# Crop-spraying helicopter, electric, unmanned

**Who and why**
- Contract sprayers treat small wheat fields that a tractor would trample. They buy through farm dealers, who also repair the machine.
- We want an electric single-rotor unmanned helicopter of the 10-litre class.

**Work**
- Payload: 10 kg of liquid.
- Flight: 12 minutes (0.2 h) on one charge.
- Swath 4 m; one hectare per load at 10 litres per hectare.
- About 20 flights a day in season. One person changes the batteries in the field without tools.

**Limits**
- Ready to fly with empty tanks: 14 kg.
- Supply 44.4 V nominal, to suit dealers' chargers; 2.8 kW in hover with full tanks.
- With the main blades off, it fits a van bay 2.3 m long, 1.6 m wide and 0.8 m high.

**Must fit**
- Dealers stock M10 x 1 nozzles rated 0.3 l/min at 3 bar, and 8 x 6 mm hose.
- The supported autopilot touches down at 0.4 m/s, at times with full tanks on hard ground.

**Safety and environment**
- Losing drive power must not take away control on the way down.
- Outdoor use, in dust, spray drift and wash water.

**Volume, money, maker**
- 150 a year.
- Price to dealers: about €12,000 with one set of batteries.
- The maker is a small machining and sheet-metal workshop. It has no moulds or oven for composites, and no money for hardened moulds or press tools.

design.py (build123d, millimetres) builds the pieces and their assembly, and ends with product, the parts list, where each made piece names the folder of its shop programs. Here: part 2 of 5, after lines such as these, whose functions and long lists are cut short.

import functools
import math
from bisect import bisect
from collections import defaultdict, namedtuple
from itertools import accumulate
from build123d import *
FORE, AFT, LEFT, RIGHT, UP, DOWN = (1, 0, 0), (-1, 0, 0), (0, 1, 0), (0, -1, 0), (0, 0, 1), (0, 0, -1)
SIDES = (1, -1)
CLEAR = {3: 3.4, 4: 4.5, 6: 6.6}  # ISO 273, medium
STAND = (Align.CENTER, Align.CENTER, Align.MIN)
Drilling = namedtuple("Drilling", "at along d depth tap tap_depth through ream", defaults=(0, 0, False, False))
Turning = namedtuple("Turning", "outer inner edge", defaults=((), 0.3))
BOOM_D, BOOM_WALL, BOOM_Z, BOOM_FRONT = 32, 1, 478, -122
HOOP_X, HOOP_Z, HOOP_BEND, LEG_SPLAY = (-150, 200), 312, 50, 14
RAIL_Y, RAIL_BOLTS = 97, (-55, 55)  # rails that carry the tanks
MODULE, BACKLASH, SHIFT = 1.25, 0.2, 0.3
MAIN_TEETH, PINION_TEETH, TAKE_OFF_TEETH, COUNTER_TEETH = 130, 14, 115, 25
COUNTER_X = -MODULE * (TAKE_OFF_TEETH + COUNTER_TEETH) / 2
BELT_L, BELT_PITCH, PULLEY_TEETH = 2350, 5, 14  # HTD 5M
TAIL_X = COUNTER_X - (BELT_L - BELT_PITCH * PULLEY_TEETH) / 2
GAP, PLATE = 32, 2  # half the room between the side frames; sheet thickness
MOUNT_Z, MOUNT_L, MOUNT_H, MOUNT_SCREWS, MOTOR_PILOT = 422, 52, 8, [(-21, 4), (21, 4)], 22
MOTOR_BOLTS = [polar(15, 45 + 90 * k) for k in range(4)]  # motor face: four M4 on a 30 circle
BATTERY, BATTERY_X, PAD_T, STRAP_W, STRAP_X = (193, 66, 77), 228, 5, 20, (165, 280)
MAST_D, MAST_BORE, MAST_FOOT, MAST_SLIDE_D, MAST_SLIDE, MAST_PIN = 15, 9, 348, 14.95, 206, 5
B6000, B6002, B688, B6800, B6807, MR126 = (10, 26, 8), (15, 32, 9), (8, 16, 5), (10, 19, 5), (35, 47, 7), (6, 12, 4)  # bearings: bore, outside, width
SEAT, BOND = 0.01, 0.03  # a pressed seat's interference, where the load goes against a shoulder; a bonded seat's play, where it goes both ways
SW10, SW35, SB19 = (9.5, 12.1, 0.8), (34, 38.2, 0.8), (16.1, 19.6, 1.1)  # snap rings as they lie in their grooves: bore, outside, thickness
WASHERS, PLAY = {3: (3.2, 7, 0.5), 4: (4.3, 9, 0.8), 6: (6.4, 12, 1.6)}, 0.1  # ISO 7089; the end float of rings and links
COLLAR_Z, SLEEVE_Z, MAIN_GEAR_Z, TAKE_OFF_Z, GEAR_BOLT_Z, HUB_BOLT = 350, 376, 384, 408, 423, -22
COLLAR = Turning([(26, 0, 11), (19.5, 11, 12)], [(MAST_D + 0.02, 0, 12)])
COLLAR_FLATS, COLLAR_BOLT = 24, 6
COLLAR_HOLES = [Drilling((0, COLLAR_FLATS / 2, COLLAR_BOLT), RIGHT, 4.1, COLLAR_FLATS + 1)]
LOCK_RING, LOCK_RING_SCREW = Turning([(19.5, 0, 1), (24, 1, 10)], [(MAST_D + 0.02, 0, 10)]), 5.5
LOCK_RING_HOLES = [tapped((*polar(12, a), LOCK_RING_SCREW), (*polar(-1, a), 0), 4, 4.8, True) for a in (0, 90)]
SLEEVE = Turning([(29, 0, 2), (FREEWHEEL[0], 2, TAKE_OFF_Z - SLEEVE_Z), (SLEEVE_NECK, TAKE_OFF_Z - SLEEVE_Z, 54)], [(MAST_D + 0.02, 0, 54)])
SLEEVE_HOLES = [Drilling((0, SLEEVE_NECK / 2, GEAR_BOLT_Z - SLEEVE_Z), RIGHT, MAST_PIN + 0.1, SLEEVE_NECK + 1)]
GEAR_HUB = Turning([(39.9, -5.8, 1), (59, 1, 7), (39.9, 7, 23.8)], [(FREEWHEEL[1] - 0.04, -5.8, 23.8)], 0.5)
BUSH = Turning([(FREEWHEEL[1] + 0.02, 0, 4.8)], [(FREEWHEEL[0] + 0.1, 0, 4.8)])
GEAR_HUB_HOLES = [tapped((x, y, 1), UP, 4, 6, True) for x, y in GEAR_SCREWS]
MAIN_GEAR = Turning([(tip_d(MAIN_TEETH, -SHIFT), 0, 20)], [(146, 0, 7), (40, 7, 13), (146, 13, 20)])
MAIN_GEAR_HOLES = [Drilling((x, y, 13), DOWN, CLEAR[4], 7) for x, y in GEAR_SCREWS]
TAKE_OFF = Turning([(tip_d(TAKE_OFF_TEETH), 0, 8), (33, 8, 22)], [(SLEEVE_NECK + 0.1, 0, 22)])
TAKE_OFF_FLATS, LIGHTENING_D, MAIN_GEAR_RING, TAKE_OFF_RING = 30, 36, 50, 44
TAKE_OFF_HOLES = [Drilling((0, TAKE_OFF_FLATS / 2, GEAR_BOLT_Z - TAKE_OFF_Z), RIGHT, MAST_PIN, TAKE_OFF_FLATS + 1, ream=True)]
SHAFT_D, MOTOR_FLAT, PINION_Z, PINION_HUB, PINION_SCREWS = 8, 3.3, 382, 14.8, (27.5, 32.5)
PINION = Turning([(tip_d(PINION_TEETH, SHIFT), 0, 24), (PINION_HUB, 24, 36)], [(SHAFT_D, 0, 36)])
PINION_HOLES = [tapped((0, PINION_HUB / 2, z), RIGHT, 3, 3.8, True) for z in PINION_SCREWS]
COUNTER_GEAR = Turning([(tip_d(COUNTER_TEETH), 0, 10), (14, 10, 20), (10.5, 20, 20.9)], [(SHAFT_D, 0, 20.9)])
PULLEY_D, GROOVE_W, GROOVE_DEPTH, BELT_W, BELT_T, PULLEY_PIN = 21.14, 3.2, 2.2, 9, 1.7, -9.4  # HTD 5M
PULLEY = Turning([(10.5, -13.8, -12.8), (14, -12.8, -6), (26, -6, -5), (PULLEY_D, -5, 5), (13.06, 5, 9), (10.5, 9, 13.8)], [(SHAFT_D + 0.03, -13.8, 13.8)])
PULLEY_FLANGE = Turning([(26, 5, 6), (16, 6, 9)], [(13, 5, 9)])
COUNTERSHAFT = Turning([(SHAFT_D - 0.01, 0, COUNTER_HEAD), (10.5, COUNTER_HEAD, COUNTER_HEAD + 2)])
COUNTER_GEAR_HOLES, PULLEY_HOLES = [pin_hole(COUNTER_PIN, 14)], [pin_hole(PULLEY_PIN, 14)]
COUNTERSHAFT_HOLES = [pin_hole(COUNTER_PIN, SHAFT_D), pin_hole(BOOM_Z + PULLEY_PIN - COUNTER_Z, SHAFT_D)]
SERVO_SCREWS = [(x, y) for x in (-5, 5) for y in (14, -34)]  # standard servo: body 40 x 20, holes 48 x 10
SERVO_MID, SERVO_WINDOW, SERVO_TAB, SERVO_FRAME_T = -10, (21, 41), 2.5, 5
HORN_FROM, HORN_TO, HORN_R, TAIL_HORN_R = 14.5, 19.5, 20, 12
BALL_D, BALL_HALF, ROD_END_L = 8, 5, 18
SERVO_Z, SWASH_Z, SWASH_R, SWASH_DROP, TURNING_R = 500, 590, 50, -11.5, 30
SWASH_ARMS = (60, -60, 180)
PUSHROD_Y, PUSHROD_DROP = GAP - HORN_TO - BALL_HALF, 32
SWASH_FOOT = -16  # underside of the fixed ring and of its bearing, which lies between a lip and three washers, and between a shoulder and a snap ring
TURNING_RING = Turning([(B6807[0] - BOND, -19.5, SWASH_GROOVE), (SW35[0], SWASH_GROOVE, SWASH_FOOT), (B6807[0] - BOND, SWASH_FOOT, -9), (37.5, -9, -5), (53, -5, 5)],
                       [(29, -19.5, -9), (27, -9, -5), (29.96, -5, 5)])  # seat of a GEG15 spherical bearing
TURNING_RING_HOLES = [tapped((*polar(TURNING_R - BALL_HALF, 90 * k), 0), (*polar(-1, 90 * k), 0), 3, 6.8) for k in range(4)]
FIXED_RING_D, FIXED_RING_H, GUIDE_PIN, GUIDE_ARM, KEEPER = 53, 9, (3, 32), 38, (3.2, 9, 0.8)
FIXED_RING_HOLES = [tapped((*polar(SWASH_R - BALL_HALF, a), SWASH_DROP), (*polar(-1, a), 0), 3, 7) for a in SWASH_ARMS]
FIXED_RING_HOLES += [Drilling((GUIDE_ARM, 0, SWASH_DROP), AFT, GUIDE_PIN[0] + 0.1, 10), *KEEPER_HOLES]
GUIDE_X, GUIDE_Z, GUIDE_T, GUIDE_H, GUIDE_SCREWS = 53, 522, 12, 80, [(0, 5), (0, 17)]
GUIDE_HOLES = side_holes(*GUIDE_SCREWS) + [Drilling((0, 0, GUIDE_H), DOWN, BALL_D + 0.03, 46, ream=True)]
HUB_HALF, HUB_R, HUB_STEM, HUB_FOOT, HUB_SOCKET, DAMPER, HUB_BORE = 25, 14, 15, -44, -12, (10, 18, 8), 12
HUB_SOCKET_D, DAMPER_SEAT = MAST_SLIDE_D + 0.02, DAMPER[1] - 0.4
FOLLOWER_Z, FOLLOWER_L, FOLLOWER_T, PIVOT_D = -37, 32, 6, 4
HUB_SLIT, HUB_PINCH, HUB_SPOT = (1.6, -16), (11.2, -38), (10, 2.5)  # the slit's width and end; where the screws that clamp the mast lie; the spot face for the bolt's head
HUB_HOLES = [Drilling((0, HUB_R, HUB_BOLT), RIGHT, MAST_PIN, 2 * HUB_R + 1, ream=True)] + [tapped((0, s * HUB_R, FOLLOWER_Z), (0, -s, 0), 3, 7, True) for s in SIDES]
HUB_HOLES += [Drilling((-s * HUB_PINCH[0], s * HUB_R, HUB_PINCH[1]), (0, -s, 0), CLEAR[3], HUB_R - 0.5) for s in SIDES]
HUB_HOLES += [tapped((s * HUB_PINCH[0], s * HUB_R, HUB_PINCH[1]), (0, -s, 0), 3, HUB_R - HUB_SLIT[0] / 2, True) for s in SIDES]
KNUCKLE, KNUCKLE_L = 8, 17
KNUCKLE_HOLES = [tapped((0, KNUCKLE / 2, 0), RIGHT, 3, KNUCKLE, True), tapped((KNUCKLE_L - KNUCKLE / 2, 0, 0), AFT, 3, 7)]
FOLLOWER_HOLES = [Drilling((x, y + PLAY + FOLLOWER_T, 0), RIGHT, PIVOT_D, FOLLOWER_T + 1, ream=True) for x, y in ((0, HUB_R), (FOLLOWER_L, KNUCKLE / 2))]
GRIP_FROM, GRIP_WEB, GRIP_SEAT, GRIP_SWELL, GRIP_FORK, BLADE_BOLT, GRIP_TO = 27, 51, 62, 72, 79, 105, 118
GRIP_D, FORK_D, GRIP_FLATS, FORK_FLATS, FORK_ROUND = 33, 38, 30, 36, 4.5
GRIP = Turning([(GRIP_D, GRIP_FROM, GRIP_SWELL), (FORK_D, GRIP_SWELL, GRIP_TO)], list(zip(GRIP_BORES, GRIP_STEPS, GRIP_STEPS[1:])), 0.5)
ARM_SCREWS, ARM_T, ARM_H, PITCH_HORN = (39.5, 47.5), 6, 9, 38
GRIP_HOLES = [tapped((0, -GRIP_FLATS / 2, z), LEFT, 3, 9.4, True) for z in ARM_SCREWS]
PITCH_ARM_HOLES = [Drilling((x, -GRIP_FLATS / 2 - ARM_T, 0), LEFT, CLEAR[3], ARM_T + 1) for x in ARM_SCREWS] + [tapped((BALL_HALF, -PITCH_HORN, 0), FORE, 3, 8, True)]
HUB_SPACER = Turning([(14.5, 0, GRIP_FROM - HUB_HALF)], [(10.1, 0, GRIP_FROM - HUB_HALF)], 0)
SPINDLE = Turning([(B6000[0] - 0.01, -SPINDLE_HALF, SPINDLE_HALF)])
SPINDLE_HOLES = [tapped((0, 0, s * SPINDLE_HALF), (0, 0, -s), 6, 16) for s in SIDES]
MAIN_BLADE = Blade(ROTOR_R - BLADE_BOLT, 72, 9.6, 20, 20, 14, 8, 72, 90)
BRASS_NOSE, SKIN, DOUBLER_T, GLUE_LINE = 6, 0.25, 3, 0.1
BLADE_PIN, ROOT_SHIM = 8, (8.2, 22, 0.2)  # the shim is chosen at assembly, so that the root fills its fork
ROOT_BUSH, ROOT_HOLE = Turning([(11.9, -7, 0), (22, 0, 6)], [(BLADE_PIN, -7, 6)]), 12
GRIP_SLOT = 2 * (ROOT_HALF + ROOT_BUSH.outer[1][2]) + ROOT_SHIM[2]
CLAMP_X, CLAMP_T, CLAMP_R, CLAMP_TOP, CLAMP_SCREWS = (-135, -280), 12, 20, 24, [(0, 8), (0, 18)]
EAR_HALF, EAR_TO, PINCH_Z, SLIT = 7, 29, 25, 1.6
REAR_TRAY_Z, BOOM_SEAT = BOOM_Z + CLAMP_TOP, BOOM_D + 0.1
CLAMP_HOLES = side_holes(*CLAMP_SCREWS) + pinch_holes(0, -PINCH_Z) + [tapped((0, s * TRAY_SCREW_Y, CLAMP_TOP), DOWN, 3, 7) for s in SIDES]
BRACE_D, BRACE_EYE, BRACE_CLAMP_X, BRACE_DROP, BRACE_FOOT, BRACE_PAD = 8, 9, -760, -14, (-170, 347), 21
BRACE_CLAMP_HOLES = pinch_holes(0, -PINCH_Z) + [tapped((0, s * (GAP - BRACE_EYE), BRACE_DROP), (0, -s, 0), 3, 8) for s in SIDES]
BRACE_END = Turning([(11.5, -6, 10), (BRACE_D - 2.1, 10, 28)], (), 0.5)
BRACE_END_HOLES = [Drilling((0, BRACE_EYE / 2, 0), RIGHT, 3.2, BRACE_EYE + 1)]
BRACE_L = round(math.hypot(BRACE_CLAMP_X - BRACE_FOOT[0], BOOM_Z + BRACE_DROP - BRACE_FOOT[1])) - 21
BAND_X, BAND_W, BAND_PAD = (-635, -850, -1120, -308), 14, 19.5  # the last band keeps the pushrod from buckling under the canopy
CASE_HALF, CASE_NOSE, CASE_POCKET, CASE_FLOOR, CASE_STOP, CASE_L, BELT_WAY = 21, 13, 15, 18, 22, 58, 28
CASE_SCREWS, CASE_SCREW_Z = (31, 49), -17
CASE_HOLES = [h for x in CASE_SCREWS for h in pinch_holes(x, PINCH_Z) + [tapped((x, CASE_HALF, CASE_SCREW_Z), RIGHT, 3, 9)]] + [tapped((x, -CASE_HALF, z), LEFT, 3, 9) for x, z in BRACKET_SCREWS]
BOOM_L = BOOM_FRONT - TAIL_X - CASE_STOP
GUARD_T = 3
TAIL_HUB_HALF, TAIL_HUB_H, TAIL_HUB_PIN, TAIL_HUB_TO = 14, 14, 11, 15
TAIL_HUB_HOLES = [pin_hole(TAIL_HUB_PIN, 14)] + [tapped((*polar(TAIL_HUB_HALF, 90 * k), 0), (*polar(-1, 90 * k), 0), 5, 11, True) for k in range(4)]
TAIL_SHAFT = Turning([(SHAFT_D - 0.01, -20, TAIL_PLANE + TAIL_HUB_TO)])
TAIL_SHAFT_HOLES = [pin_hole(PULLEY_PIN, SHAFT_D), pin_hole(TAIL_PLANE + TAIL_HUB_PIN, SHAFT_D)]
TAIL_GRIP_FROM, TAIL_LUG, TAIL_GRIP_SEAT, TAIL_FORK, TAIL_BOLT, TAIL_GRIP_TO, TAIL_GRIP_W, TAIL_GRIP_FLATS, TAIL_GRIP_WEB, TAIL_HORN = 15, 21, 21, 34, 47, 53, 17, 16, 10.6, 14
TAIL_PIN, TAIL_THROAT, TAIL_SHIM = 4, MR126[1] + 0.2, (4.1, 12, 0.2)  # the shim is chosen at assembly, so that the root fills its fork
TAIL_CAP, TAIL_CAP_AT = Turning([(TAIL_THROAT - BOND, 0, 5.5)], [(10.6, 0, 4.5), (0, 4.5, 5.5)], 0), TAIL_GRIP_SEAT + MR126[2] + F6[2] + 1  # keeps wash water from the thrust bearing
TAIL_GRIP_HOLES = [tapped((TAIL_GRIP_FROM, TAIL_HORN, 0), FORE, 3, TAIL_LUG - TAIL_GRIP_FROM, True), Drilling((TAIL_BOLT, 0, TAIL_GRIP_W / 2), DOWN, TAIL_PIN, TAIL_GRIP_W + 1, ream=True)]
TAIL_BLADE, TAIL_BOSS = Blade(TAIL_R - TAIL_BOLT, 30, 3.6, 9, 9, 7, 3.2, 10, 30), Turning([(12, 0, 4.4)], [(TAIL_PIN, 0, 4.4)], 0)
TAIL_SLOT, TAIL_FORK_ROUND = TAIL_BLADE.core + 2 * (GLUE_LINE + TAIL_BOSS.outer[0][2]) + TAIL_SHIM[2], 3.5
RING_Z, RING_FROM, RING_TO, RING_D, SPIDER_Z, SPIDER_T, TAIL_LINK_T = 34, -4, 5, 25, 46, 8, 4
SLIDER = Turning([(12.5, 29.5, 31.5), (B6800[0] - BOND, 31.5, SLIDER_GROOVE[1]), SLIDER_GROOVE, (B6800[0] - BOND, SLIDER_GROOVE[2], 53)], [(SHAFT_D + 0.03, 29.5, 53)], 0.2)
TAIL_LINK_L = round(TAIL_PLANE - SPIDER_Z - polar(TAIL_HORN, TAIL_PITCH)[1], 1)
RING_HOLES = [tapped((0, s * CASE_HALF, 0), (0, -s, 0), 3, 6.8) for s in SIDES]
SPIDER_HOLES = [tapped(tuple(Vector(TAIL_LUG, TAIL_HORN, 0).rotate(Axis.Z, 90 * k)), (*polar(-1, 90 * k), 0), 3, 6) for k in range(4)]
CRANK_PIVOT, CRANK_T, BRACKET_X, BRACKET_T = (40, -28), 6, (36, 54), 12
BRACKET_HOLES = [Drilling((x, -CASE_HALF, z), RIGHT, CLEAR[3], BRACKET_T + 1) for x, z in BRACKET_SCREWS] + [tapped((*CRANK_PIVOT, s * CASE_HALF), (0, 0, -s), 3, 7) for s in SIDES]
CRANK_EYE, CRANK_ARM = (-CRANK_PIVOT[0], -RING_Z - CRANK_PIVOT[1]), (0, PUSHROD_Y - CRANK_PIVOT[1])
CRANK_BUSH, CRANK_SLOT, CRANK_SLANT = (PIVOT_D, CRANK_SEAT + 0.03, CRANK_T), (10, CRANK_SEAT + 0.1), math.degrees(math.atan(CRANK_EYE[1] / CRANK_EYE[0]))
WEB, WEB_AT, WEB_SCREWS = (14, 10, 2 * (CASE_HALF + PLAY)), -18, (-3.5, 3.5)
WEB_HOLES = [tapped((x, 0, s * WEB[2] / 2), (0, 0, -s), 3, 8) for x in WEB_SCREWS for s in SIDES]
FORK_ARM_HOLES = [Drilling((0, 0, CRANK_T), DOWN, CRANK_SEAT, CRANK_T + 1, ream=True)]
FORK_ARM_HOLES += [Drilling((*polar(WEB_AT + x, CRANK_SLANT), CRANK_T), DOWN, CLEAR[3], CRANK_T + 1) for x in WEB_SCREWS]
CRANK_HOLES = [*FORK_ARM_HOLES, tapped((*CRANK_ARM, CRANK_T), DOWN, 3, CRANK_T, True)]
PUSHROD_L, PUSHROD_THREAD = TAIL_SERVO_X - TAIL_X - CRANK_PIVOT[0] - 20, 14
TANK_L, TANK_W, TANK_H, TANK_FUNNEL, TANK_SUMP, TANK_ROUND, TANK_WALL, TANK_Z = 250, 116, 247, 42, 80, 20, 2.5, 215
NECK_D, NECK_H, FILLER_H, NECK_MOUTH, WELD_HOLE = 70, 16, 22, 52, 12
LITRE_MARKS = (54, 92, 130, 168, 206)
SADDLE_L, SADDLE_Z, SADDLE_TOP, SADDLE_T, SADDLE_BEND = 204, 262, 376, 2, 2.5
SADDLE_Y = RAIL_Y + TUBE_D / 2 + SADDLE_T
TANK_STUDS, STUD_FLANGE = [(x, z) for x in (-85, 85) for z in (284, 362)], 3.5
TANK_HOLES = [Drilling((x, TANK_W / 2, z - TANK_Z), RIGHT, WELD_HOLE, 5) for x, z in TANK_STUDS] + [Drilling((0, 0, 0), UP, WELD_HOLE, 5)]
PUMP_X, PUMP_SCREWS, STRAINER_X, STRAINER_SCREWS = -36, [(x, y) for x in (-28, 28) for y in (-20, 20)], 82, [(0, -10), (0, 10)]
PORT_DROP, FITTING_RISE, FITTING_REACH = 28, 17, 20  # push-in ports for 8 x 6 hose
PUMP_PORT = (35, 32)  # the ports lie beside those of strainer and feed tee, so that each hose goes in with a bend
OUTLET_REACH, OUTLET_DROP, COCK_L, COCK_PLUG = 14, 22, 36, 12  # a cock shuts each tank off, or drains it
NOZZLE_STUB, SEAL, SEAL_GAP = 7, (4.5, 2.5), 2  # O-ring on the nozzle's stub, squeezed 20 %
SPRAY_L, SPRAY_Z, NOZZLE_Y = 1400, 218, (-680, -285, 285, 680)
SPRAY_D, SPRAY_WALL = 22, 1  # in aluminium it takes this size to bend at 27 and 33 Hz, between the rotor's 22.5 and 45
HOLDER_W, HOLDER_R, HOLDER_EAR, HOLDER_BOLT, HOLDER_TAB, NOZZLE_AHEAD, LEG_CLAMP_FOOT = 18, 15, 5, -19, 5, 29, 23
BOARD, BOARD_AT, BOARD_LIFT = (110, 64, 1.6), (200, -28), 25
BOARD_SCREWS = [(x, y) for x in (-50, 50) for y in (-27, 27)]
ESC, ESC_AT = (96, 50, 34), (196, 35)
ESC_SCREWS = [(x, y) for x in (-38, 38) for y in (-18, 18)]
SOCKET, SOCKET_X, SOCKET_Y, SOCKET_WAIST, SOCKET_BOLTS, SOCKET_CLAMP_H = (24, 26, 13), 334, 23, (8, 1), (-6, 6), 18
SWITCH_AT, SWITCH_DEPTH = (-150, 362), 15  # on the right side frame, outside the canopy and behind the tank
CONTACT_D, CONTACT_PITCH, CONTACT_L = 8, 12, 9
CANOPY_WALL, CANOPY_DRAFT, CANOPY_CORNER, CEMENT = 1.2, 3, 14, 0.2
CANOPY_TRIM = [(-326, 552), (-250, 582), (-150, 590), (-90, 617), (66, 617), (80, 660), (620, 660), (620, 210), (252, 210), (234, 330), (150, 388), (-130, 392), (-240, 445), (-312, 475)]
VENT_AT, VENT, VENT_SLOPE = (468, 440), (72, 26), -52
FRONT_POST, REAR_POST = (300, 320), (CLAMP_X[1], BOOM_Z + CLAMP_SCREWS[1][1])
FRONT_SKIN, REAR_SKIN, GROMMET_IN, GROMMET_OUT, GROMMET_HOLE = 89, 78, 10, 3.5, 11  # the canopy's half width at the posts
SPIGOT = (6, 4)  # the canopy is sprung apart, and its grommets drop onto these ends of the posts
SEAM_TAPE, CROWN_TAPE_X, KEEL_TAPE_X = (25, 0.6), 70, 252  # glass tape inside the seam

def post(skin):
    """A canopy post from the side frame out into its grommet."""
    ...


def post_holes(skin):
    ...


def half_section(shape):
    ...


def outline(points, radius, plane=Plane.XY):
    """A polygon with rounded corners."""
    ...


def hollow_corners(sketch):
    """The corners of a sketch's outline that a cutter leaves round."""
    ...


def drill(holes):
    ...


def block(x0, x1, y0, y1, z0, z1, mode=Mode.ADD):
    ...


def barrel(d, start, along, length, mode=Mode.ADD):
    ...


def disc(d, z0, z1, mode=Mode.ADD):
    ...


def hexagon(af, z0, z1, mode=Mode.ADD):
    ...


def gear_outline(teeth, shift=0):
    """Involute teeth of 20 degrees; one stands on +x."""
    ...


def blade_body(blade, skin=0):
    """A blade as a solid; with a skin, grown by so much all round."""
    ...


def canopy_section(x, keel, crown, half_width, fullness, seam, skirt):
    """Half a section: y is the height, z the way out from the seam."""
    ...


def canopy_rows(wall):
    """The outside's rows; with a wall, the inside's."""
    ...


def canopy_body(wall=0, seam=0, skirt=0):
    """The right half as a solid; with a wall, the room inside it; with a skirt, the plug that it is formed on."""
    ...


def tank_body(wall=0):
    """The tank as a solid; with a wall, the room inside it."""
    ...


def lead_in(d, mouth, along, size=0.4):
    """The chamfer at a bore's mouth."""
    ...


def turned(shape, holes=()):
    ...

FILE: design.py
def make_mast_collar():
    with BuildPart() as collar:
        revolve(half_section(COLLAR), Axis.Z)
        Box(40, COLLAR_FLATS, 40, mode=Mode.INTERSECT)
        drill(COLLAR_HOLES)
    return collar.part


def make_lock_ring():
    return turned(LOCK_RING, LOCK_RING_HOLES)


def make_freewheel_sleeve():
    return turned(SLEEVE, SLEEVE_HOLES)


def make_gear_hub():
    return turned(GEAR_HUB, GEAR_HUB_HOLES)


def make_hub_bush():
    return turned(BUSH)


def gear_blank(shape):
    (d, z0, z1), *hub = shape.outer
    revolve(half_section(shape._replace(outer=[(d + 2, z0, z1), *hub])), Axis.Z)


def cut_teeth(teeth, shift=0):
    extrude(gear_outline(teeth, shift), 40, dir=UP, clean=False, mode=Mode.INTERSECT)


def make_main_gear():
    with BuildPart() as gear:
        gear_blank(MAIN_GEAR)
        with PolarLocations(MAIN_GEAR_RING, 6):
            Cylinder(LIGHTENING_D / 2, 60, mode=Mode.SUBTRACT)
        drill(MAIN_GEAR_HOLES)
        cut_teeth(MAIN_TEETH, -SHIFT)
    return gear.part


def make_take_off_gear():
    with BuildPart() as gear:
        gear_blank(TAKE_OFF)
        with PolarLocations(TAKE_OFF_RING, 6):
            Cylinder(LIGHTENING_D / 2, 60, mode=Mode.SUBTRACT)
        with Locations(*[(0, s * (TAKE_OFF_FLATS / 2 + 2), TAKE_OFF.outer[0][2]) for s in SIDES]):
            Box(20, 4, 20, align=STAND, mode=Mode.SUBTRACT)
        drill(TAKE_OFF_HOLES)
        cut_teeth(TAKE_OFF_TEETH)
    return gear.part


def make_motor_pinion():
    with BuildPart() as pinion:
        gear_blank(PINION)
        drill(PINION_HOLES)
        cut_teeth(PINION_TEETH, SHIFT)
    return pinion.part


def make_take_off_pinion():
    with BuildPart() as pinion:
        gear_blank(COUNTER_GEAR)
        drill(COUNTER_GEAR_HOLES)
        cut_teeth(COUNTER_TEETH)
    return pinion.part


def make_countershaft():
    return turned(COUNTERSHAFT, COUNTERSHAFT_HOLES)


def make_pulley():
    with BuildPart() as pulley:
        revolve(half_section(PULLEY), Axis.Z)
        with BuildSketch():
            with PolarLocations(PULLEY_D / 2, PULLEY_TEETH):
                SlotOverall(2 * GROOVE_DEPTH, GROOVE_W)
        extrude(amount=(BELT_W + 1) / 2, both=True, mode=Mode.SUBTRACT)
        drill(PULLEY_HOLES)
    return pulley.part


def make_pulley_flange():
    return turned(PULLEY_FLANGE)


# ================================================================ Swashplate and head
def make_swash_turning_ring():
    with BuildPart() as ring:
        revolve(half_section(TURNING_RING), Axis.Z)
        Box(2 * (TURNING_R - BALL_HALF), 2 * (TURNING_R - BALL_HALF), 40, mode=Mode.INTERSECT)
        drill(TURNING_RING_HOLES)
    return ring.part


def make_swash_fixed_ring():
    with BuildPart() as ring:
        with BuildSketch(Plane.XY.offset(SWASH_FOOT)) as star:
            Circle(FIXED_RING_D / 2)
            for angle, length in [(a, SWASH_R - BALL_HALF) for a in SWASH_ARMS] + [(0, GUIDE_ARM)]:
                Rectangle(length, 9, rotation=angle, align=(Align.MIN, Align.CENTER))
            fillet(hollow_corners(star), 6)
            Circle(B6807[1] / 2 - 1.5, mode=Mode.SUBTRACT)
        extrude(amount=FIXED_RING_H)
        disc(B6807[1] + BOND, SWASH_FOOT, SWASH_FOOT + B6807[2], Mode.SUBTRACT)
        lead_in(B6807[1], (0, 0, SWASH_FOOT), UP)
        drill(FIXED_RING_HOLES)
    return ring.part


def make_swash_guide():
    with BuildPart() as guide:
        with BuildSketch(Plane.YZ) as tee:
            Rectangle(2 * GAP, 22, align=(Align.CENTER, Align.MIN))
            Rectangle(20, GUIDE_H, align=(Align.CENTER, Align.MIN))
            fillet(hollow_corners(tee), 8)
            with Locations((0, SWASH_Z + SWASH_DROP - GUIDE_Z)):
                SlotOverall(38, 5, rotation=90, mode=Mode.SUBTRACT)
        extrude(amount=GUIDE_T / 2, both=True)
        drill(GUIDE_HOLES)
    return guide.part


def make_rotor_hub():
    with BuildPart() as hub:
        with BuildSketch(Plane.XZ) as tee:
            Rectangle(2 * HUB_HALF, 2 * HUB_R)
            Rectangle(2 * HUB_STEM, -HUB_FOOT, align=(Align.CENTER, Align.MAX))
            fillet(hollow_corners(tee), 7)
        extrude(amount=HUB_R, both=True)
        fillet(hub.edges().filter_by(Axis.X).group_by(Axis.Z)[-1], HUB_R - 2)
        barrel(HUB_BORE, (-HUB_HALF, 0, 0), FORE, 2 * HUB_HALF, Mode.SUBTRACT)
        for s in SIDES:
            barrel(DAMPER_SEAT, (s * HUB_HALF, 0, 0), (-s, 0, 0), DAMPER[2], Mode.SUBTRACT)
            lead_in(DAMPER_SEAT, (s * HUB_HALF, 0, 0), (-s, 0, 0))
        disc(HUB_SOCKET_D, HUB_FOOT, HUB_SOCKET, Mode.SUBTRACT)
        lead_in(HUB_SOCKET_D, (0, 0, HUB_FOOT), UP)
        block(-HUB_HALF, HUB_HALF, -HUB_SLIT[0] / 2, HUB_SLIT[0] / 2, HUB_FOOT, HUB_SLIT[1], Mode.SUBTRACT)
        barrel(HUB_SPOT[0], (0, HUB_R, HUB_BOLT), RIGHT, HUB_SPOT[1], Mode.SUBTRACT)
        drill(HUB_HOLES)
    return hub.part


def make_spindle():
    return turned(SPINDLE, SPINDLE_HOLES)


def make_hub_spacer():
    return turned(HUB_SPACER)


BLADE_BOLT_HOLE = Drilling((FORK_FLATS / 2, 0, BLADE_BOLT), AFT, BLADE_PIN, FORK_FLATS + 1, ream=True)


def make_main_grip():
    """Along z; the blade bolt lies along x."""
    with BuildPart() as grip:
        revolve(half_section(GRIP), Axis.Z)
        Box(FORK_FLATS, GRIP_FLATS, 2 * GRIP_TO + 2, mode=Mode.INTERSECT)
        with BuildSketch(Plane.XZ):
            with Locations((0, GRIP_TO)):
                RectangleRounded(GRIP_SLOT, 2 * (GRIP_TO - GRIP_FORK), FORK_ROUND)
        extrude(amount=GRIP_D, both=True, mode=Mode.SUBTRACT)
        drill([*GRIP_HOLES, BLADE_BOLT_HOLE])
    return grip.part


def make_pitch_arm():
    near, far = -GRIP_FLATS / 2, -GRIP_FLATS / 2 - ARM_T
    with BuildPart() as arm:
        with BuildSketch() as plan:
            add(outline([(52, near), (27, near), (BALL_HALF, -PITCH_HORN + 6), (BALL_HALF, -PITCH_HORN - 4), (BALL_HALF + 8, -PITCH_HORN - 4),
                         (BALL_HALF + 8, -PITCH_HORN + 3), (31, far), (52, far)], 0))
            fillet(hollow_corners(plan), 4.5)
        extrude(amount=ARM_H / 2, both=True)
        drill(PITCH_ARM_HOLES)
    return arm.part


def make_follower_arm():
    hub, elbow = HUB_R + PLAY, KNUCKLE / 2 + PLAY
    inside = [(-4.5, hub), (HUB_STEM + 5, hub), (FOLLOWER_L - 9, elbow), (FOLLOWER_L + 4.5, elbow)]
    outside = [(FOLLOWER_L + 4.5, elbow + FOLLOWER_T), (FOLLOWER_L - 5, elbow + FOLLOWER_T), (HUB_STEM + 9, hub + FOLLOWER_T), (-4.5, hub + FOLLOWER_T)]
    with BuildPart() as arm:
        with BuildSketch() as plan:
            Polygon(*inside, *outside, align=None)
            fillet(hollow_corners(plan), 2.6)
        extrude(amount=ARM_H / 2, both=True)
        drill(FOLLOWER_HOLES)
    return arm.part


def make_follower_knuckle():
    with BuildPart() as knuckle:
        block(-KNUCKLE / 2, KNUCKLE_L - KNUCKLE / 2, -KNUCKLE / 2, KNUCKLE / 2, -KNUCKLE / 2, KNUCKLE / 2)
        drill(KNUCKLE_HOLES)
    return knuckle.part


def ahead_of_core(mode):
    block(-MAIN_BLADE.heel, MAIN_BLADE.tip, -MAIN_BLADE.chord, BRASS_NOSE - MAIN_BLADE.lead, -MAIN_BLADE.thick, MAIN_BLADE.thick, mode)


def make_main_blade():
    with BuildPart() as blade:
        add(blade_body(MAIN_BLADE))
        ahead_of_core(Mode.SUBTRACT)
        Cylinder(ROOT_HOLE / 2, 2 * MAIN_BLADE.thick, mode=Mode.SUBTRACT)
    return blade.part


def make_nose_weight():
    with BuildPart() as weight:
        add(blade_body(MAIN_BLADE))
        ahead_of_core(Mode.INTERSECT)
    return weight.part


@functools.cache
def make_upper_skin():
    # Carbon cloth of 200 g/m2, laid at 45 degrees in epoxy and cured on the core under vacuum
    with BuildPart() as skin:
        add(blade_body(MAIN_BLADE, SKIN))
        add(blade_body(MAIN_BLADE), mode=Mode.SUBTRACT)
        split(bisect_by=Plane.XY)
        Cylinder(ROOT_HOLE / 2, 2 * MAIN_BLADE.thick, mode=Mode.SUBTRACT)
    return skin.part


def make_lower_skin():
    with BuildPart() as skin:
        mirror(make_upper_skin(), Plane.XY)
    return skin.part


def make_root_bush():
    return turned(ROOT_BUSH)


DOUBLER_HOLES = [Drilling((0, 0, DOUBLER_T), DOWN, ROOT_HOLE, DOUBLER_T + 1)]


def make_root_doubler():
    heel, end = -MAIN_BLADE.heel + 3, MAIN_BLADE.flat - 1
    with BuildPart() as doubler:
        extrude(outline([(heel, -12), (end, -10), (end, 10), (heel, 12)], 8), DOUBLER_T)
        drill(DOUBLER_HOLES)
    return doubler.part


# ================================================================ Tail
def slit_ring(*lugs):
    """The section of a boom clamp, with ears below and lugs (width, from z, to z)."""
    with BuildSketch(Plane.YZ) as ring:
        Circle(CLAMP_R)
        for width, z0, z1 in [(2 * EAR_HALF, -EAR_TO, 0), *lugs]:
            with Locations((0, z0)):
                Rectangle(width, z1 - z0, align=(Align.CENTER, Align.MIN))
        fillet(hollow_corners(ring), 2.6)
        Circle(BOOM_SEAT / 2, mode=Mode.SUBTRACT)
        Rectangle(SLIT, EAR_TO, align=(Align.CENTER, Align.MAX), mode=Mode.SUBTRACT)
    return ring.sketch


def make_boom_clamp():
    with BuildPart() as clamp:
        extrude(slit_ring((2 * GAP, 3, CLAMP_TOP)), CLAMP_T / 2, both=True)
        drill(CLAMP_HOLES)
    return clamp.part


def make_brace_clamp():
    with BuildPart() as clamp:
        extrude(slit_ring((2 * (GAP - BRACE_EYE), BRACE_DROP - 5, BRACE_DROP + 5), (24, 0, BRACE_PAD)), CLAMP_T / 2, both=True)
        drill(BRACE_CLAMP_HOLES)
    return clamp.part


def tube(d, wall, length):
    with BuildPart() as part:
        with BuildSketch():
            Circle(d / 2)
            Circle(d / 2 - wall, mode=Mode.SUBTRACT)
        extrude(amount=length)
    return part.part


def make_tail_boom():
    return tube(BOOM_D, BOOM_WALL, BOOM_L)


def make_boom_brace():
    return tube(BRACE_D, 1, BRACE_L)


def make_brace_end():
    with BuildPart() as end:
        revolve(half_section(BRACE_END), Axis.Z)
        Box(20, BRACE_EYE, 80, mode=Mode.INTERSECT)
        drill(BRACE_END_HOLES)
    return end.part


def make_boom_band():
    """Guides the pushrod; its pads take the compass and the radio."""
    with BuildPart() as band:
        with BuildSketch(Plane.YZ):
            RectangleRounded(2 * BAND_PAD, 2 * BAND_PAD, 13)
            Rectangle(EAR_TO, 2 * HOLDER_EAR, align=(Align.MIN, Align.CENTER))
            with Locations((PUSHROD_Y, 10 - PUSHROD_DROP)):
                SlotCenterToCenter(20, 11, rotation=90)
            with Locations((PUSHROD_Y, -PUSHROD_DROP - 0.5)):
                Circle(2.7, mode=Mode.SUBTRACT)
            Circle(BOOM_SEAT / 2, mode=Mode.SUBTRACT)
            Rectangle(EAR_TO, SLIT, align=(Align.MIN, Align.CENTER), mode=Mode.SUBTRACT)
        extrude(amount=BAND_W / 2, both=True)
        lead_in(BOOM_SEAT, (-BAND_W / 2, 0, 0), FORE, 0.8)
        with Locations((0, PINCH_Z - 1, 0)):
            Cylinder(CLEAR[3] / 2, 3 * HOLDER_EAR, mode=Mode.SUBTRACT)
    return band.part


def make_tail_case():
    """Its origin lies where the boom's axis meets the tail shaft's."""
    with BuildPart() as case:
        with BuildSketch(Plane.XZ) as side:
            Circle(CASE_NOSE)
            Polygon((0, -CASE_NOSE), (8, -CASE_NOSE), (CASE_FLOOR, -CASE_HALF), (CASE_L, -CASE_HALF), (CASE_L, EAR_TO), (24, EAR_TO), (8, CASE_NOSE), (0, CASE_NOSE), align=None)
            fillet(hollow_corners(side), 7)
        extrude(amount=CASE_HALF, both=True)
        for y in (EAR_HALF, -CASE_HALF):
            block(0, CASE_L, y, y + CASE_HALF - EAR_HALF, CASE_HALF, EAR_TO, Mode.SUBTRACT)
        with BuildSketch():
            with Locations((CASE_FLOOR, 0)):
                RectangleRounded(50, 2 * CASE_POCKET, 6.5, align=(Align.MAX, Align.CENTER))
        extrude(amount=EAR_TO, both=True, mode=Mode.SUBTRACT)
        barrel(BOOM_SEAT, (CASE_L, 0, 0), AFT, CASE_L - CASE_STOP, Mode.SUBTRACT)
        barrel(BELT_WAY, (CASE_STOP, 0, 0), AFT, 12, Mode.SUBTRACT)
        lead_in(BOOM_SEAT, (CASE_L, 0, 0), AFT)
        barrel(B688[1] - SEAT, (0, -CASE_HALF, 0), LEFT, 2 * CASE_HALF, Mode.SUBTRACT)
        block(0, CASE_L, -SLIT / 2, SLIT / 2, 0, EAR_TO, Mode.SUBTRACT)
        drill(CASE_HOLES)
    return case.part


def make_tail_guard():
    with BuildPart() as guard:
        with BuildSketch() as plan:
            with BuildLine():
                Polyline((24, -30), (24, -10), (56, -10), (56, -30))
                ThreePointArc((56, -30), (13, -168), (-63, -266))
                ThreePointArc((-63, -266), (-72, -267), (-73, -258))
                ThreePointArc((-73, -258), (-3, -160), (24, -30))
            make_face()
            fillet(plan.vertices().group_by(Axis.Y)[-1], 4)
            with Locations(*[(x, CASE_SCREW_Z) for x in CASE_SCREWS]):
                Circle(CLEAR[3] / 2, mode=Mode.SUBTRACT)
        extrude(amount=GUARD_T, dir=UP)
    return guard.part


def make_tail_shaft():
    return turned(TAIL_SHAFT, TAIL_SHAFT_HOLES)


def make_tail_hub():
    with BuildPart() as hub:
        with BuildSketch():
            RectangleRounded(2 * TAIL_HUB_HALF, 2 * TAIL_HUB_HALF, 7)
        extrude(amount=TAIL_HUB_H / 2, both=True)
        disc(14, 0, TAIL_HUB_TO)
        Cylinder(SHAFT_D / 2, 3 * TAIL_HUB_TO, mode=Mode.SUBTRACT)
        drill(TAIL_HUB_HOLES)
    return hub.part


def make_tail_grip():
    half, back = TAIL_GRIP_W / 2, -TAIL_GRIP_FLATS / 2
    lug = [(back, -half), (5, -half), (TAIL_HORN + 4.5, -4.5), (TAIL_HORN + 4.5, 4.5), (5, half), (back, half)]
    with BuildPart() as grip:
        with BuildSketch(Plane.YZ.offset(TAIL_GRIP_FROM)):
            RectangleRounded(TAIL_GRIP_FLATS, TAIL_GRIP_W, 5)
        extrude(amount=TAIL_GRIP_TO - TAIL_GRIP_FROM)
        extrude(outline(lug, 5, Plane.YZ.offset(TAIL_GRIP_FROM)), TAIL_LUG - TAIL_GRIP_FROM)
        barrel(TAIL_GRIP_WEB, (TAIL_GRIP_FROM, 0, 0), FORE, 10, Mode.SUBTRACT)
        barrel(MR126[1] - SEAT, (TAIL_GRIP_FROM, 0, 0), FORE, MR126[2], Mode.SUBTRACT)
        barrel(MR126[1] - SEAT, (TAIL_GRIP_SEAT, 0, 0), FORE, MR126[2], Mode.SUBTRACT)
        barrel(TAIL_THROAT, (TAIL_GRIP_SEAT + MR126[2], 0, 0), FORE, TAIL_GRIP_TO, Mode.SUBTRACT)
        with BuildSketch(Plane.XZ):
            with Locations((TAIL_GRIP_TO, 0)):
                RectangleRounded(2 * (TAIL_GRIP_TO - TAIL_FORK), TAIL_SLOT, TAIL_FORK_ROUND)
        extrude(amount=TAIL_GRIP_W, both=True, mode=Mode.SUBTRACT)
        drill(TAIL_GRIP_HOLES)
    return grip.part


def make_tail_grip_cap():
    return turned(TAIL_CAP)


def make_tail_blade():
    with BuildPart() as blade:
        add(blade_body(TAIL_BLADE))
        Cylinder(TAIL_PIN / 2, 2 * TAIL_BLADE.thick, mode=Mode.SUBTRACT)
    return blade.part


def make_tail_root_boss():
    return turned(TAIL_BOSS)


def make_pitch_slider():
    return turned(SLIDER)


def make_pitch_ring():
    with BuildPart() as ring:
        with BuildSketch(Plane.XY.offset(RING_FROM)) as plan:
            Circle(RING_D / 2)
            Rectangle(8, 2 * CASE_HALF)
            fillet(hollow_corners(plan), 4.5)
            Circle(B6800[1] / 2 - 1, mode=Mode.SUBTRACT)
        extrude(amount=RING_TO - RING_FROM)
        disc(B6800[1] + BOND, -B6800[2] / 2, RING_TO, Mode.SUBTRACT)
        disc(SB19[1], B6800[2] / 2, B6800[2] / 2 + SB19[2] + PLAY, Mode.SUBTRACT)
        lead_in(B6800[1], (0, 0, RING_TO), DOWN)
        drill(RING_HOLES)
    return ring.part


def make_pitch_spider():
    with BuildPart() as spider:
        with BuildSketch():
            Rectangle(2 * TAIL_LUG, 2 * TAIL_LUG)
            with PolarLocations(TAIL_LUG + 1, 4, start_angle=-6):
                Circle(10, mode=Mode.SUBTRACT)
        extrude(amount=SPIDER_T / 2, both=True)
        disc(12.8, RING_Z + B6800[2] / 2 - SPIDER_Z, 0)
        Cylinder(B6800[0] / 2, 30, mode=Mode.SUBTRACT)
        drill(SPIDER_HOLES)
    return spider.part


TAIL_LINK_HOLES = [Drilling((x, 0, TAIL_LINK_T), DOWN, PIVOT_D, TAIL_LINK_T + 1, ream=True) for x in (0, TAIL_LINK_L)]


def make_tail_link():
    with BuildPart() as link:
        with BuildSketch():
            with Locations((TAIL_LINK_L / 2, 0)):
                SlotCenterToCenter(TAIL_LINK_L, 8)
        extrude(amount=TAIL_LINK_T)
        drill(TAIL_LINK_HOLES)
    return link.part


def make_crank_bracket():
    """Its origin is the tail case's."""
    with BuildPart() as bracket:
        block(*BRACKET_X, -CASE_HALF - BRACKET_T, -CASE_HALF, -CASE_HALF, CASE_HALF)
        drill(BRACKET_HOLES)
    return bracket.part


def fork_lever(holes, *arms):
    """An arm with a slot for the pitch ring's roller, and further arms to the given points."""
    with BuildPart() as lever:
        with BuildSketch() as plan:
            for (x, y), width in [(CRANK_EYE, 11), *[(arm, 10) for arm in arms]]:
                SlotCenterPoint((x / 2, y / 2), (x, y), width)
            Circle(6.5)
            with Locations(CRANK_EYE):
                SlotOverall(CRANK_SLOT[0] + 5, 11, rotation=CRANK_SLANT)
            fillet(hollow_corners(plan), 3.5)
            with Locations(CRANK_EYE):
                SlotOverall(*CRANK_SLOT, rotation=CRANK_SLANT, mode=Mode.SUBTRACT)
        extrude(amount=CRANK_T)
        drill(holes)
    return lever.part


def make_bellcrank():
    return fork_lever(CRANK_HOLES, CRANK_ARM)


def make_fork_arm():
    return fork_lever(FORK_ARM_HOLES)


def make_fork_web():
    with BuildPart() as web:
        Box(*WEB)
        drill(WEB_HOLES)
    return web.part


def make_pushrod():
    with BuildPart() as rod:
        disc(3, 0, PUSHROD_L)
    return rod.part

# ================================================================ Spray system
def make_tank():
    with BuildPart() as tank:
        add(tank_body())
        add(tank_body(TANK_WALL), mode=Mode.SUBTRACT)
        disc(NECK_MOUTH, TANK_H, TANK_H + NECK_H + 1, Mode.SUBTRACT)
        add(litre_marks(), mode=Mode.SUBTRACT)
        drill(TANK_HOLES)
    return tank.part


def litre_marks():
    with BuildPart() as marks:
        with Locations(*[(0, -TANK_W / 2, z) for z in LITRE_MARKS]):
            Box(20, 1, 3)
    return marks.part


def saddle_wall_holes(plane):
    with BuildSketch(plane) as holes:
        with Locations(*[(x, z - SADDLE_Z) for x, z in TANK_STUDS]):
            SlotOverall(10, 7.5)
        with Locations(*[(x, HOOP_Z - SADDLE_Z) for x in RAIL_BOLTS]):
            Circle(CLEAR[4] / 2)
        with Locations((0, (SADDLE_TOP - SADDLE_Z) / 2)):
            RectangleRounded(80, 80, 15)
    return holes.sketch


def saddle_base_holes():
    with BuildSketch() as holes:
        with Locations(*[(PUMP_X + x, y) for x, y in PUMP_SCREWS], *[(STRAINER_X + x, y) for x, y in STRAINER_SCREWS]):
            Circle(CLEAR[3] / 2)
        with Locations((0, 66), (0, -66)):
            RectangleRounded(120, 44, 20)
    return holes.sketch


def make_tank_saddle():
    with BuildPart() as saddle:
        with BuildSketch(Plane.YZ):
            RectangleRounded(2 * SADDLE_Y, 200, SADDLE_BEND + SADDLE_T, align=(Align.CENTER, Align.MIN))
            with Locations((0, SADDLE_T)):
                RectangleRounded(2 * (SADDLE_Y - SADDLE_T), 200, SADDLE_BEND, align=(Align.CENTER, Align.MIN), mode=Mode.SUBTRACT)
            Rectangle(3 * SADDLE_Y, 2 * (SADDLE_TOP - SADDLE_Z), mode=Mode.INTERSECT)
        extrude(amount=SADDLE_L / 2, both=True)
        extrude(saddle_wall_holes(Plane.XZ), SADDLE_Y, both=True, mode=Mode.SUBTRACT)
        extrude(saddle_base_holes(), SADDLE_T, mode=Mode.SUBTRACT)
    return saddle.part


def make_spray_boom():
    return tube(SPRAY_D, SPRAY_WALL, SPRAY_L)


def boom_collar(reach, height):
    """A slit collar on the spray boom, with ears behind and a foot ahead."""
    with BuildPart() as collar:
        with BuildSketch(Plane.XZ) as side:
            Circle(HOLDER_R)
            Rectangle(4 - HOLDER_BOLT, 2 * HOLDER_EAR, align=(Align.MAX, Align.CENTER))
            Rectangle(reach, height, align=(Align.MIN, Align.CENTER))
            fillet(hollow_corners(side), 1.5)
            Circle(SPRAY_D / 2, mode=Mode.SUBTRACT)
            Rectangle(4 - HOLDER_BOLT, SLIT, align=(Align.MAX, Align.CENTER), mode=Mode.SUBTRACT)
        extrude(amount=HOLDER_W / 2, both=True)
        for s in SIDES:
            lead_in(SPRAY_D, (0, s * HOLDER_W / 2, 0), (0, -s, 0), 0.8)
        with Locations((HOLDER_BOLT, 0, 0)):
            Cylinder(CLEAR[3] / 2, 3 * HOLDER_EAR, mode=Mode.SUBTRACT)
    return collar.part


def make_nozzle_holder():
    with BuildPart() as holder:
        add(boom_collar(NOZZLE_AHEAD + 10, HOLDER_TAB))
        with Locations((NOZZLE_AHEAD, 0, 0)):
            Cylinder(5.3, 2 * HOLDER_TAB, mode=Mode.SUBTRACT)
    return holder.part


def make_leg_clamp():
    with BuildPart() as clamp:
        add(boom_collar(LEG_CLAMP_FOOT, 16))
        barrel(5, (LEG_CLAMP_FOOT, 0, 0), AFT, 10, Mode.SUBTRACT)
    return clamp.part


@functools.cache
def make_canopy_right():
    with BuildPart() as half:
        add(canopy_body())
        add(canopy_body(CANOPY_WALL, -1), mode=Mode.SUBTRACT)
        extrude(outline(CANOPY_TRIM, CANOPY_CORNER, Plane.XY.offset(-5)), 120, mode=Mode.INTERSECT)
        with BuildSketch():
            with Locations(VENT_AT):
                SlotOverall(*VENT, rotation=VENT_SLOPE)
            with Locations(FRONT_POST, REAR_POST):
                Circle(GROMMET_HOLE / 2)
        extrude(amount=120, mode=Mode.SUBTRACT)
    return half.part


def make_canopy_left():
    with BuildPart() as half:
        mirror(make_canopy_right(), Plane.XY)
    return half.part


def make_front_post():
    return turned(post(FRONT_SKIN), post_holes(FRONT_SKIN))


def make_rear_post():
    return turned(post(REAR_SKIN), post_holes(REAR_SKIN))


def make_power_board():
    with BuildPart() as board:
        with BuildSketch():
            Rectangle(*BOARD[:2])
            with Locations(*BOARD_SCREWS):
                Circle(1.6, mode=Mode.SUBTRACT)
        extrude(amount=BOARD[2])
    return board.part


# ================================================================ Bought parts, to their catalogue sizes
def make_cap_screw(size, length):
    """ISO 4762"""
    head, key = {3: (5.5, 2.5), 4: (7, 3), 6: (10, 5)}[size]
    with BuildPart() as screw:
        revolve(half_section(Turning([(size, -length, 0), (head, 0, size)], (), size / 10)), Axis.Z)
        hexagon(key, 0.45 * size, size, Mode.SUBTRACT)
    return screw.part


def make_button_screw(length):
    """ISO 7380, M4"""
    with BuildPart() as screw:
        disc(7.6, 0, 2.2)
        fillet(screw.edges().sort_by(Axis.Z)[-1], 1.9)
        disc(4, -length, 0)
        hexagon(2.5, 0.9, 2.2, Mode.SUBTRACT)
    return screw.part


def make_shoulder_screw(d, length, size, thread, seat=0):
    """As ISO 7379; the shoulder's seat lies at z = seat."""
    head, height = {4: (7, 3), 5: (9, 4), 6: (10, 4.5), 8: (13, 5.5)}[d]
    top = seat + length + height
    with BuildPart() as screw:
        revolve(half_section(Turning([(size, seat - thread, seat), (d - 0.04, seat, seat + length), (head, seat + length, top)])), Axis.Z)
        hexagon(d / 2, top - 2, top, Mode.SUBTRACT)
    return screw.part


def make_fitted_screw(d, length, size, thread):
    """A shoulder screw that bears with its head, on z = 0."""
    return make_shoulder_screw(d, length, size, thread, -length)


def make_lock_nut(size):
    """ISO 10511"""
    af, flats, height = {3: (5.5, 2.4, 4), 4: (7, 3.2, 5), 6: (10, 5.2, 7)}[size]
    with BuildPart() as nut:
        hexagon(af, 0, flats)
        disc(0.92 * af, flats, height)
        disc(size, 0, height, Mode.SUBTRACT)
    return nut.part


def make_ring(bore, outside, width):
    return turned(Turning([(outside, 0, width)], [(bore, 0, width)], 0))


def make_snap_ring(bore, outside, width):
    with BuildPart() as ring:
        add(make_ring(bore, outside, width))
        block(0, outside, -1.5, 1.5, 0, width, Mode.SUBTRACT)
    return ring.part


def make_pin(d, z0, z1):
    return turned(Turning([(d, z0, z1)], (), d / 10))


def make_race(bearing, outer, flange=0):
    """One ring of a sealed ball bearing; balls and seals count to the outer one."""
    bore, outside, width = bearing
    track = bore + 0.32 * (outside - bore)

    def raceway(play):
        near, far = 0.3 * width + play, 0.7 * width - play
        return [(track + 2 * play, 0, near), ((track + bore) / 2 + 2 * play, near, far), (track + 2 * play, far, width)]

    if not outer:
        return turned(Turning(raceway(0), [(bore, 0, width)], 0))
    return turned(Turning([(flange, 0, 1.1), (outside, 1.1, width)] if flange else [(outside, 0, width)], raceway(0.03), 0.15))


def make_thrust_washer(bearing, on_shaft):
    """One washer of a ball thrust bearing; the one with the larger bore lies toward the hub."""
    bore, outside, width = bearing
    z0, z1 = (width / 2 + 0.02, width) if on_shaft else (0, width / 2)
    return turned(Turning([(outside, z0, z1)], [(bore if on_shaft else bore + 0.2, z0, z1)], 0))


def make_swash_ball():
    with BuildPart() as ball:
        Sphere(12.5)
        Box(30, 30, 16, mode=Mode.INTERSECT)
        Cylinder(MAST_D / 2, 20, mode=Mode.SUBTRACT)
    return ball.part


def make_swash_socket():
    with BuildPart() as socket:
        Cylinder(15, 10)
        chamfer(socket.edges().filter_by(GeomType.CIRCLE), 0.3)
        Sphere(12.53, mode=Mode.SUBTRACT)
    return socket.part


def make_link_ball(necks=True):
    with BuildPart() as ball:
        Sphere(BALL_D / 2 - 0.01)
        if necks:
            Cylinder(2.25, 2 * BALL_HALF)
        Cylinder(1.52, 2 * BALL_HALF, mode=Mode.SUBTRACT)
    return ball.part


def make_rod_end():
    with BuildPart() as end:
        Cylinder(5.5, 4)
        block(0, 8, -2.2, 2.2, -2, 2)
        barrel(6, (7.5, 0, 0), FORE, ROD_END_L - 7.5)
        Sphere(BALL_D / 2 + 0.02, mode=Mode.SUBTRACT)
        barrel(3, (8, 0, 0), FORE, ROD_END_L, Mode.SUBTRACT)
    return end.part


def make_servo():
    with BuildPart() as servo:
        with BuildSketch(Plane.XY.offset(-26)):
            with Locations((0, SERVO_MID)):
                RectangleRounded(20, 40, 1.5)
        extrude(amount=38.5)
        block(-9, 9, SERVO_MID - 27.5, SERVO_MID + 27.5, 0, SERVO_TAB)
        with Locations(*SERVO_SCREWS):
            Cylinder(CLEAR[3] / 2, 10, mode=Mode.SUBTRACT)
        disc(6.06, 2, 13, Mode.SUBTRACT)
    return servo.part


def make_servo_shaft():
    with BuildPart() as shaft:
        disc(6, 2.05, HORN_TO - 2)
        disc(3, HORN_TO - 9, HORN_TO, Mode.SUBTRACT)
    return shaft.part


def make_servo_horn():
    with BuildPart() as horn:
        with BuildSketch(Plane.XY.offset(HORN_FROM)):
            Circle(6)
            SlotCenterPoint((HORN_R / 2, 0), (HORN_R, 0), 7)
            Circle(1.6, mode=Mode.SUBTRACT)
            with Locations((TAIL_HORN_R, 0), (HORN_R, 0)):
                Circle(1.5, mode=Mode.SUBTRACT)
        extrude(amount=HORN_TO - HORN_FROM)
        disc(6, HORN_FROM, HORN_TO - 2, Mode.SUBTRACT)  # 25-tooth spline
    return horn.part


def make_motor_stator():
    with BuildPart() as stator:
        revolve(half_section(Turning([(MOTOR_PILOT - 0.04, -2, 0), (58, 0, 12), (49, 12, 68)], [(SHAFT_D + 0.04, -2, 68)])), Axis.Z)
        with Locations(*MOTOR_BOLTS):
            Cylinder(2, 9, align=STAND, mode=Mode.SUBTRACT)
    return stator.part


def make_motor_bell():
    with BuildPart() as bell:
        disc(59, 13, 78)
        chamfer(bell.edges().sort_by(Axis.Z)[-1], 4)
        disc(50, 13, 70, Mode.SUBTRACT)
        with Locations((0, 0, 70)):
            with PolarLocations(17, 6):
                Cylinder(5.5, 8, align=STAND, mode=Mode.SUBTRACT)
        disc(12, 68.05, 70)
        disc(SHAFT_D - 0.01, -62, 70)
        block(-4, 4, MOTOR_FLAT, 5, -24, -12, Mode.SUBTRACT)
    return bell.part


def make_tail_belt():
    """From the front pulley's middle back to the tail, with a quarter twist; its teeth are left off"""
    span, radius = TAIL_X - COUNTER_X, (PULLEY_D + BELT_T) / 2
    with BuildPart() as belt:
        for s in SIDES:
            for k in range(7):
                with BuildSketch(Plane.YZ.offset(span * k / 6)):
                    with Locations((s * radius * (1 - k / 6), s * radius * k / 6)):
                        Rectangle(BELT_T, BELT_W, rotation=15 * k)
            loft()
        for plane in (Plane.XY, Plane((span, 0, 0), AFT, LEFT)):
            with BuildSketch(plane):
                Circle(PULLEY_D / 2 + BELT_T)
                Circle(PULLEY_D / 2, mode=Mode.SUBTRACT)
                Rectangle(PULLEY_D, 2 * PULLEY_D, align=(Align.MIN, Align.CENTER), mode=Mode.INTERSECT)
            extrude(amount=BELT_W / 2, both=True)
    return belt.part


def make_unit(size, corner, screws=()):
    """An electric unit's case, standing on z = 0, with M3 holes underneath."""
    with BuildPart() as unit:
        with BuildSketch():
            RectangleRounded(*size[:2], corner)
        extrude(amount=size[2])
        fillet(unit.edges().group_by(Axis.Z)[-1], 1)
        for x, y in screws:
            barrel(3, (x, y, 0), UP, 7, Mode.SUBTRACT)
    return unit.part


def make_speed_controller():
    with BuildPart() as controller:
        add(make_unit(ESC, 3, ESC_SCREWS))
        with Locations((0, 0, ESC[2])):
            with GridLocations(0, 5, 1, 8):
                Box(ESC[0], 3, 14, mode=Mode.SUBTRACT)
    return controller.part


def make_battery():
    with BuildPart() as battery:
        Box(*BATTERY, align=STAND)
        fillet(battery.edges().filter_by(Axis.X), 3)
    return battery.part


def make_battery_socket():
    with BuildPart() as socket:
        add(make_unit(SOCKET, 3))
        block(-SOCKET_WAIST[0] / 2, SOCKET_WAIST[0] / 2, -SOCKET[1], SOCKET[1], SOCKET[2] - SOCKET_WAIST[1], SOCKET[2], Mode.SUBTRACT)
        for s in SIDES:
            barrel(CONTACT_D, (SOCKET[0] / 2, s * CONTACT_PITCH / 2, SOCKET[2] / 2), AFT, CONTACT_L + 0.5, Mode.SUBTRACT)
    return socket.part


def make_battery_plug():
    with BuildPart() as plug:
        add(make_unit(SOCKET, 3))
        for s in SIDES:
            barrel(CONTACT_D + 0.02, (-SOCKET[0] / 2, s * CONTACT_PITCH / 2, SOCKET[2] / 2), AFT, CONTACT_L)
    return plug.part


def make_strap(width, height):
    with BuildPart() as strap:
        with BuildSketch(Plane.YZ):
            with Locations((0, height / 2)):
                RectangleRounded(width + 3, height + 3, 1.5)
                Rectangle(width, height, mode=Mode.SUBTRACT)
        extrude(amount=STRAP_W / 2, both=True)
    return strap.part


def make_arming_switch():
    """The panel's face is z = 0; the lever, under its boot, has no joint"""
    with BuildPart() as switch:
        block(-6.5, 6.5, -4, 4, -SWITCH_DEPTH, -PLATE)
        disc(6, -PLATE, 5)
        disc(3, 5, 15)
    return switch.part


def make_switch_boot():
    with BuildPart() as boot:
        disc(8, 0, 18)
        fillet(boot.edges().sort_by(Axis.Z)[-1], 3.5)
        hexagon(10, 0, 4)
        disc(6, 0, 5.5, Mode.SUBTRACT)
        disc(3.4, 5.5, 16, Mode.SUBTRACT)
    return boot.part


def make_satellite_antenna():
    with BuildPart() as antenna:
        disc(52, 0, 12)
        fillet(antenna.edges().sort_by(Axis.Z)[-1], 6)
    return antenna.part


def make_telemetry_radio():
    with BuildPart() as radio:
        add(make_unit((22, 40, 11), 3))
        barrel(9, (0, -20, 5.5), RIGHT, 22)
        barrel(6, (0, -20, 5.5), RIGHT, 88)
    return radio.part


def make_seam_tape(side, start):
    """As it lies, wetted out, across the seam inside both halves: under the crown (side 1) or on the keel (-1), from x = start to the nose."""
    width, thickness = SEAM_TAPE
    sections = []
    for row in canopy_rows(CANOPY_WALL):
        if row[0] > start and row[3] > width:
            curve = canopy_section(*row, -1, 0).edges().sort_by(SortBy.LENGTH)[-1]
            half = [curve @ ((side * (1 + width * k / 6) / curve.length) % 1) + Vector(0, 0, CEMENT / 2) for k in range(4)]
            face = [Vector(p.X, p.Y, -p.Z) for p in half[:0:-1]] + half
            sections.append(Wire.make_polygon(face + [p - Vector(0, side * thickness, 0) for p in face[::-1]]))
    return Solid.make_loft(sections)


def make_grommet():
    return turned(Turning([(14, -GROMMET_IN, -1.5), (GROMMET_HOLE, -1.5, 1.5), (13.5, 1.5, GROMMET_OUT)], [(SPIGOT[0], -GROMMET_IN, GROMMET_OUT)], 0.5))


def make_thumb_screw():
    return turned(Turning([(3, -17, -5), (SPIGOT[0], -5, 0), (12, 0, 2.5)], (), 0.4))


def make_tube_plug(d, wall):
    return turned(Turning([(d - 2 * wall + 0.4, -10, 0), (d, 0, 4)], (), 1.5))


def make_tank_cap():
    with BuildPart() as cap:
        disc(NECK_D + 14, -20, 4)
        fillet(cap.edges().sort_by(Axis.Z)[-1], 3)
        disc(NECK_D, -20, 0, Mode.SUBTRACT)
        with PolarLocations(NECK_D / 2 + 9, 18):
            Cylinder(4, 50, mode=Mode.SUBTRACT)
        Cylinder(0.8, 10, mode=Mode.SUBTRACT)
    return cap.part


def make_filler_neck():
    return turned(Turning([(NECK_MOUTH, -TANK_WALL, 0), (NECK_D, 0, FILLER_H)], [(NECK_MOUTH - 4, -TANK_WALL, 2), (NECK_D - 7, 2, FILLER_H)]))


def make_tank_stud():
    return turned(Turning([(WELD_HOLE, -TANK_WALL - 1, 0), (24, 0, STUD_FLANGE), (6, STUD_FLANGE, STUD_FLANGE + 11)]))


def make_tank_outlet():
    with BuildPart() as outlet:
        revolve(half_section(Turning([(15, -OUTLET_DROP - 9, -3), (24, -3, 0), (WELD_HOLE, 0, TANK_WALL)])), Axis.Z)
        barrel(14, (0, 0, -OUTLET_DROP), FORE, OUTLET_REACH)
        disc(6, -OUTLET_DROP - 3, TANK_WALL, Mode.SUBTRACT)
        barrel(5.8, (0, 0, -OUTLET_DROP), FORE, OUTLET_REACH, Mode.SUBTRACT)
        barrel(10, (OUTLET_REACH, 0, -OUTLET_DROP), AFT, NOZZLE_STUB + 1, Mode.SUBTRACT)
    return outlet.part


def make_tank_cock():
    """Along x from its threaded stub; the plug stands in it from below."""
    with BuildPart() as cock:
        barrel(10, (0, 0, 0), AFT, NOZZLE_STUB)
        with BuildSketch(Plane.YZ):
            RegularPolygon(8, 6, major_radius=False)
        extrude(amount=2 * COCK_PLUG)
        barrel(14, (0, 0, 0), FORE, COCK_L)
        barrel(5.8, (-NOZZLE_STUB, 0, 0), FORE, NOZZLE_STUB + COCK_L, Mode.SUBTRACT)
        barrel(11.06, (COCK_PLUG, 0, 5), DOWN, 14, Mode.SUBTRACT)
    return cock.part


def make_cock_plug():
    with BuildPart() as plug:
        disc(11, -10, 4.97)
        with BuildSketch(Plane.XY.offset(-9)):
            SlotOverall(24, 5)
        extrude(amount=-8)
        barrel(5.8, (-6, 0, 0), FORE, 12, Mode.SUBTRACT)
    return plug.part


def make_strainer():
    """Hangs from z = 0; an inlet on each side, the outlet behind."""
    with BuildPart() as strainer:
        revolve(half_section(Turning([(28, -70, -38), (32, -38, 0)], (), 2)), Axis.Z)
        barrel(14, (0, -28, -PORT_DROP), LEFT, 56)
        barrel(13, (0, 0, -PORT_DROP), AFT, 24)
        barrel(6, (0, -28, -PORT_DROP), LEFT, 56, Mode.SUBTRACT)
        barrel(5.8, (0, 0, -PORT_DROP), AFT, 24, Mode.SUBTRACT)
        for x, y in STRAINER_SCREWS:
            barrel(3, (x, y, 0), DOWN, 8, Mode.SUBTRACT)
    return strainer.part


def make_pump():
    """Hangs from z = 0 and lies across; the inlet ahead, the outlet behind, the bypass valve's dome on the left."""
    reach, across = PUMP_PORT
    with BuildPart() as pump:
        block(-34, 34, -26, 26, -9, 0)
        barrel(40, (0, -52, -PORT_DROP), LEFT, 70)
        block(-25, 25, across - 16, across + 16, -52, -4)
        barrel(14, (-reach, across, -PORT_DROP), FORE, 2 * reach)
        barrel(20, (0, across, -PORT_DROP), LEFT, 30)
        for x, y in PUMP_SCREWS:
            barrel(3, (x, y, 0), DOWN, 8, Mode.SUBTRACT)
    return pump.part


def make_nozzle():
    """Hangs from z = 0, with the anti-drip valve's cap ahead."""
    with BuildPart() as nozzle:
        revolve(half_section(Turning([(10, -72, -64), (25, -64, -46), (18, -46, 0), (10, 0, HOLDER_TAB + NOZZLE_STUB)], [(1.5, -72, -64), (4, -64, HOLDER_TAB + NOZZLE_STUB)], 0.5)), Axis.Z)
        barrel(16, (0, 0, -20), FORE, 22)
        barrel(28, (20, 0, -20), FORE, 18)
    return nozzle.part


def make_nozzle_fitting(ways):
    with BuildPart() as fitting:
        hexagon(15, 0, 9)
        disc(14.5, 9, FITTING_RISE + 8)
        for way in ways:
            barrel(14, (0, 0, FITTING_RISE), way, FITTING_REACH)
        for way in ways:
            barrel(5.8, (0, 0, FITTING_RISE), way, FITTING_REACH, Mode.SUBTRACT)
        disc(10, 0, NOZZLE_STUB + SEAL_GAP, Mode.SUBTRACT)
        disc(4, 0, FITTING_RISE + 3, Mode.SUBTRACT)
    return fitting.part
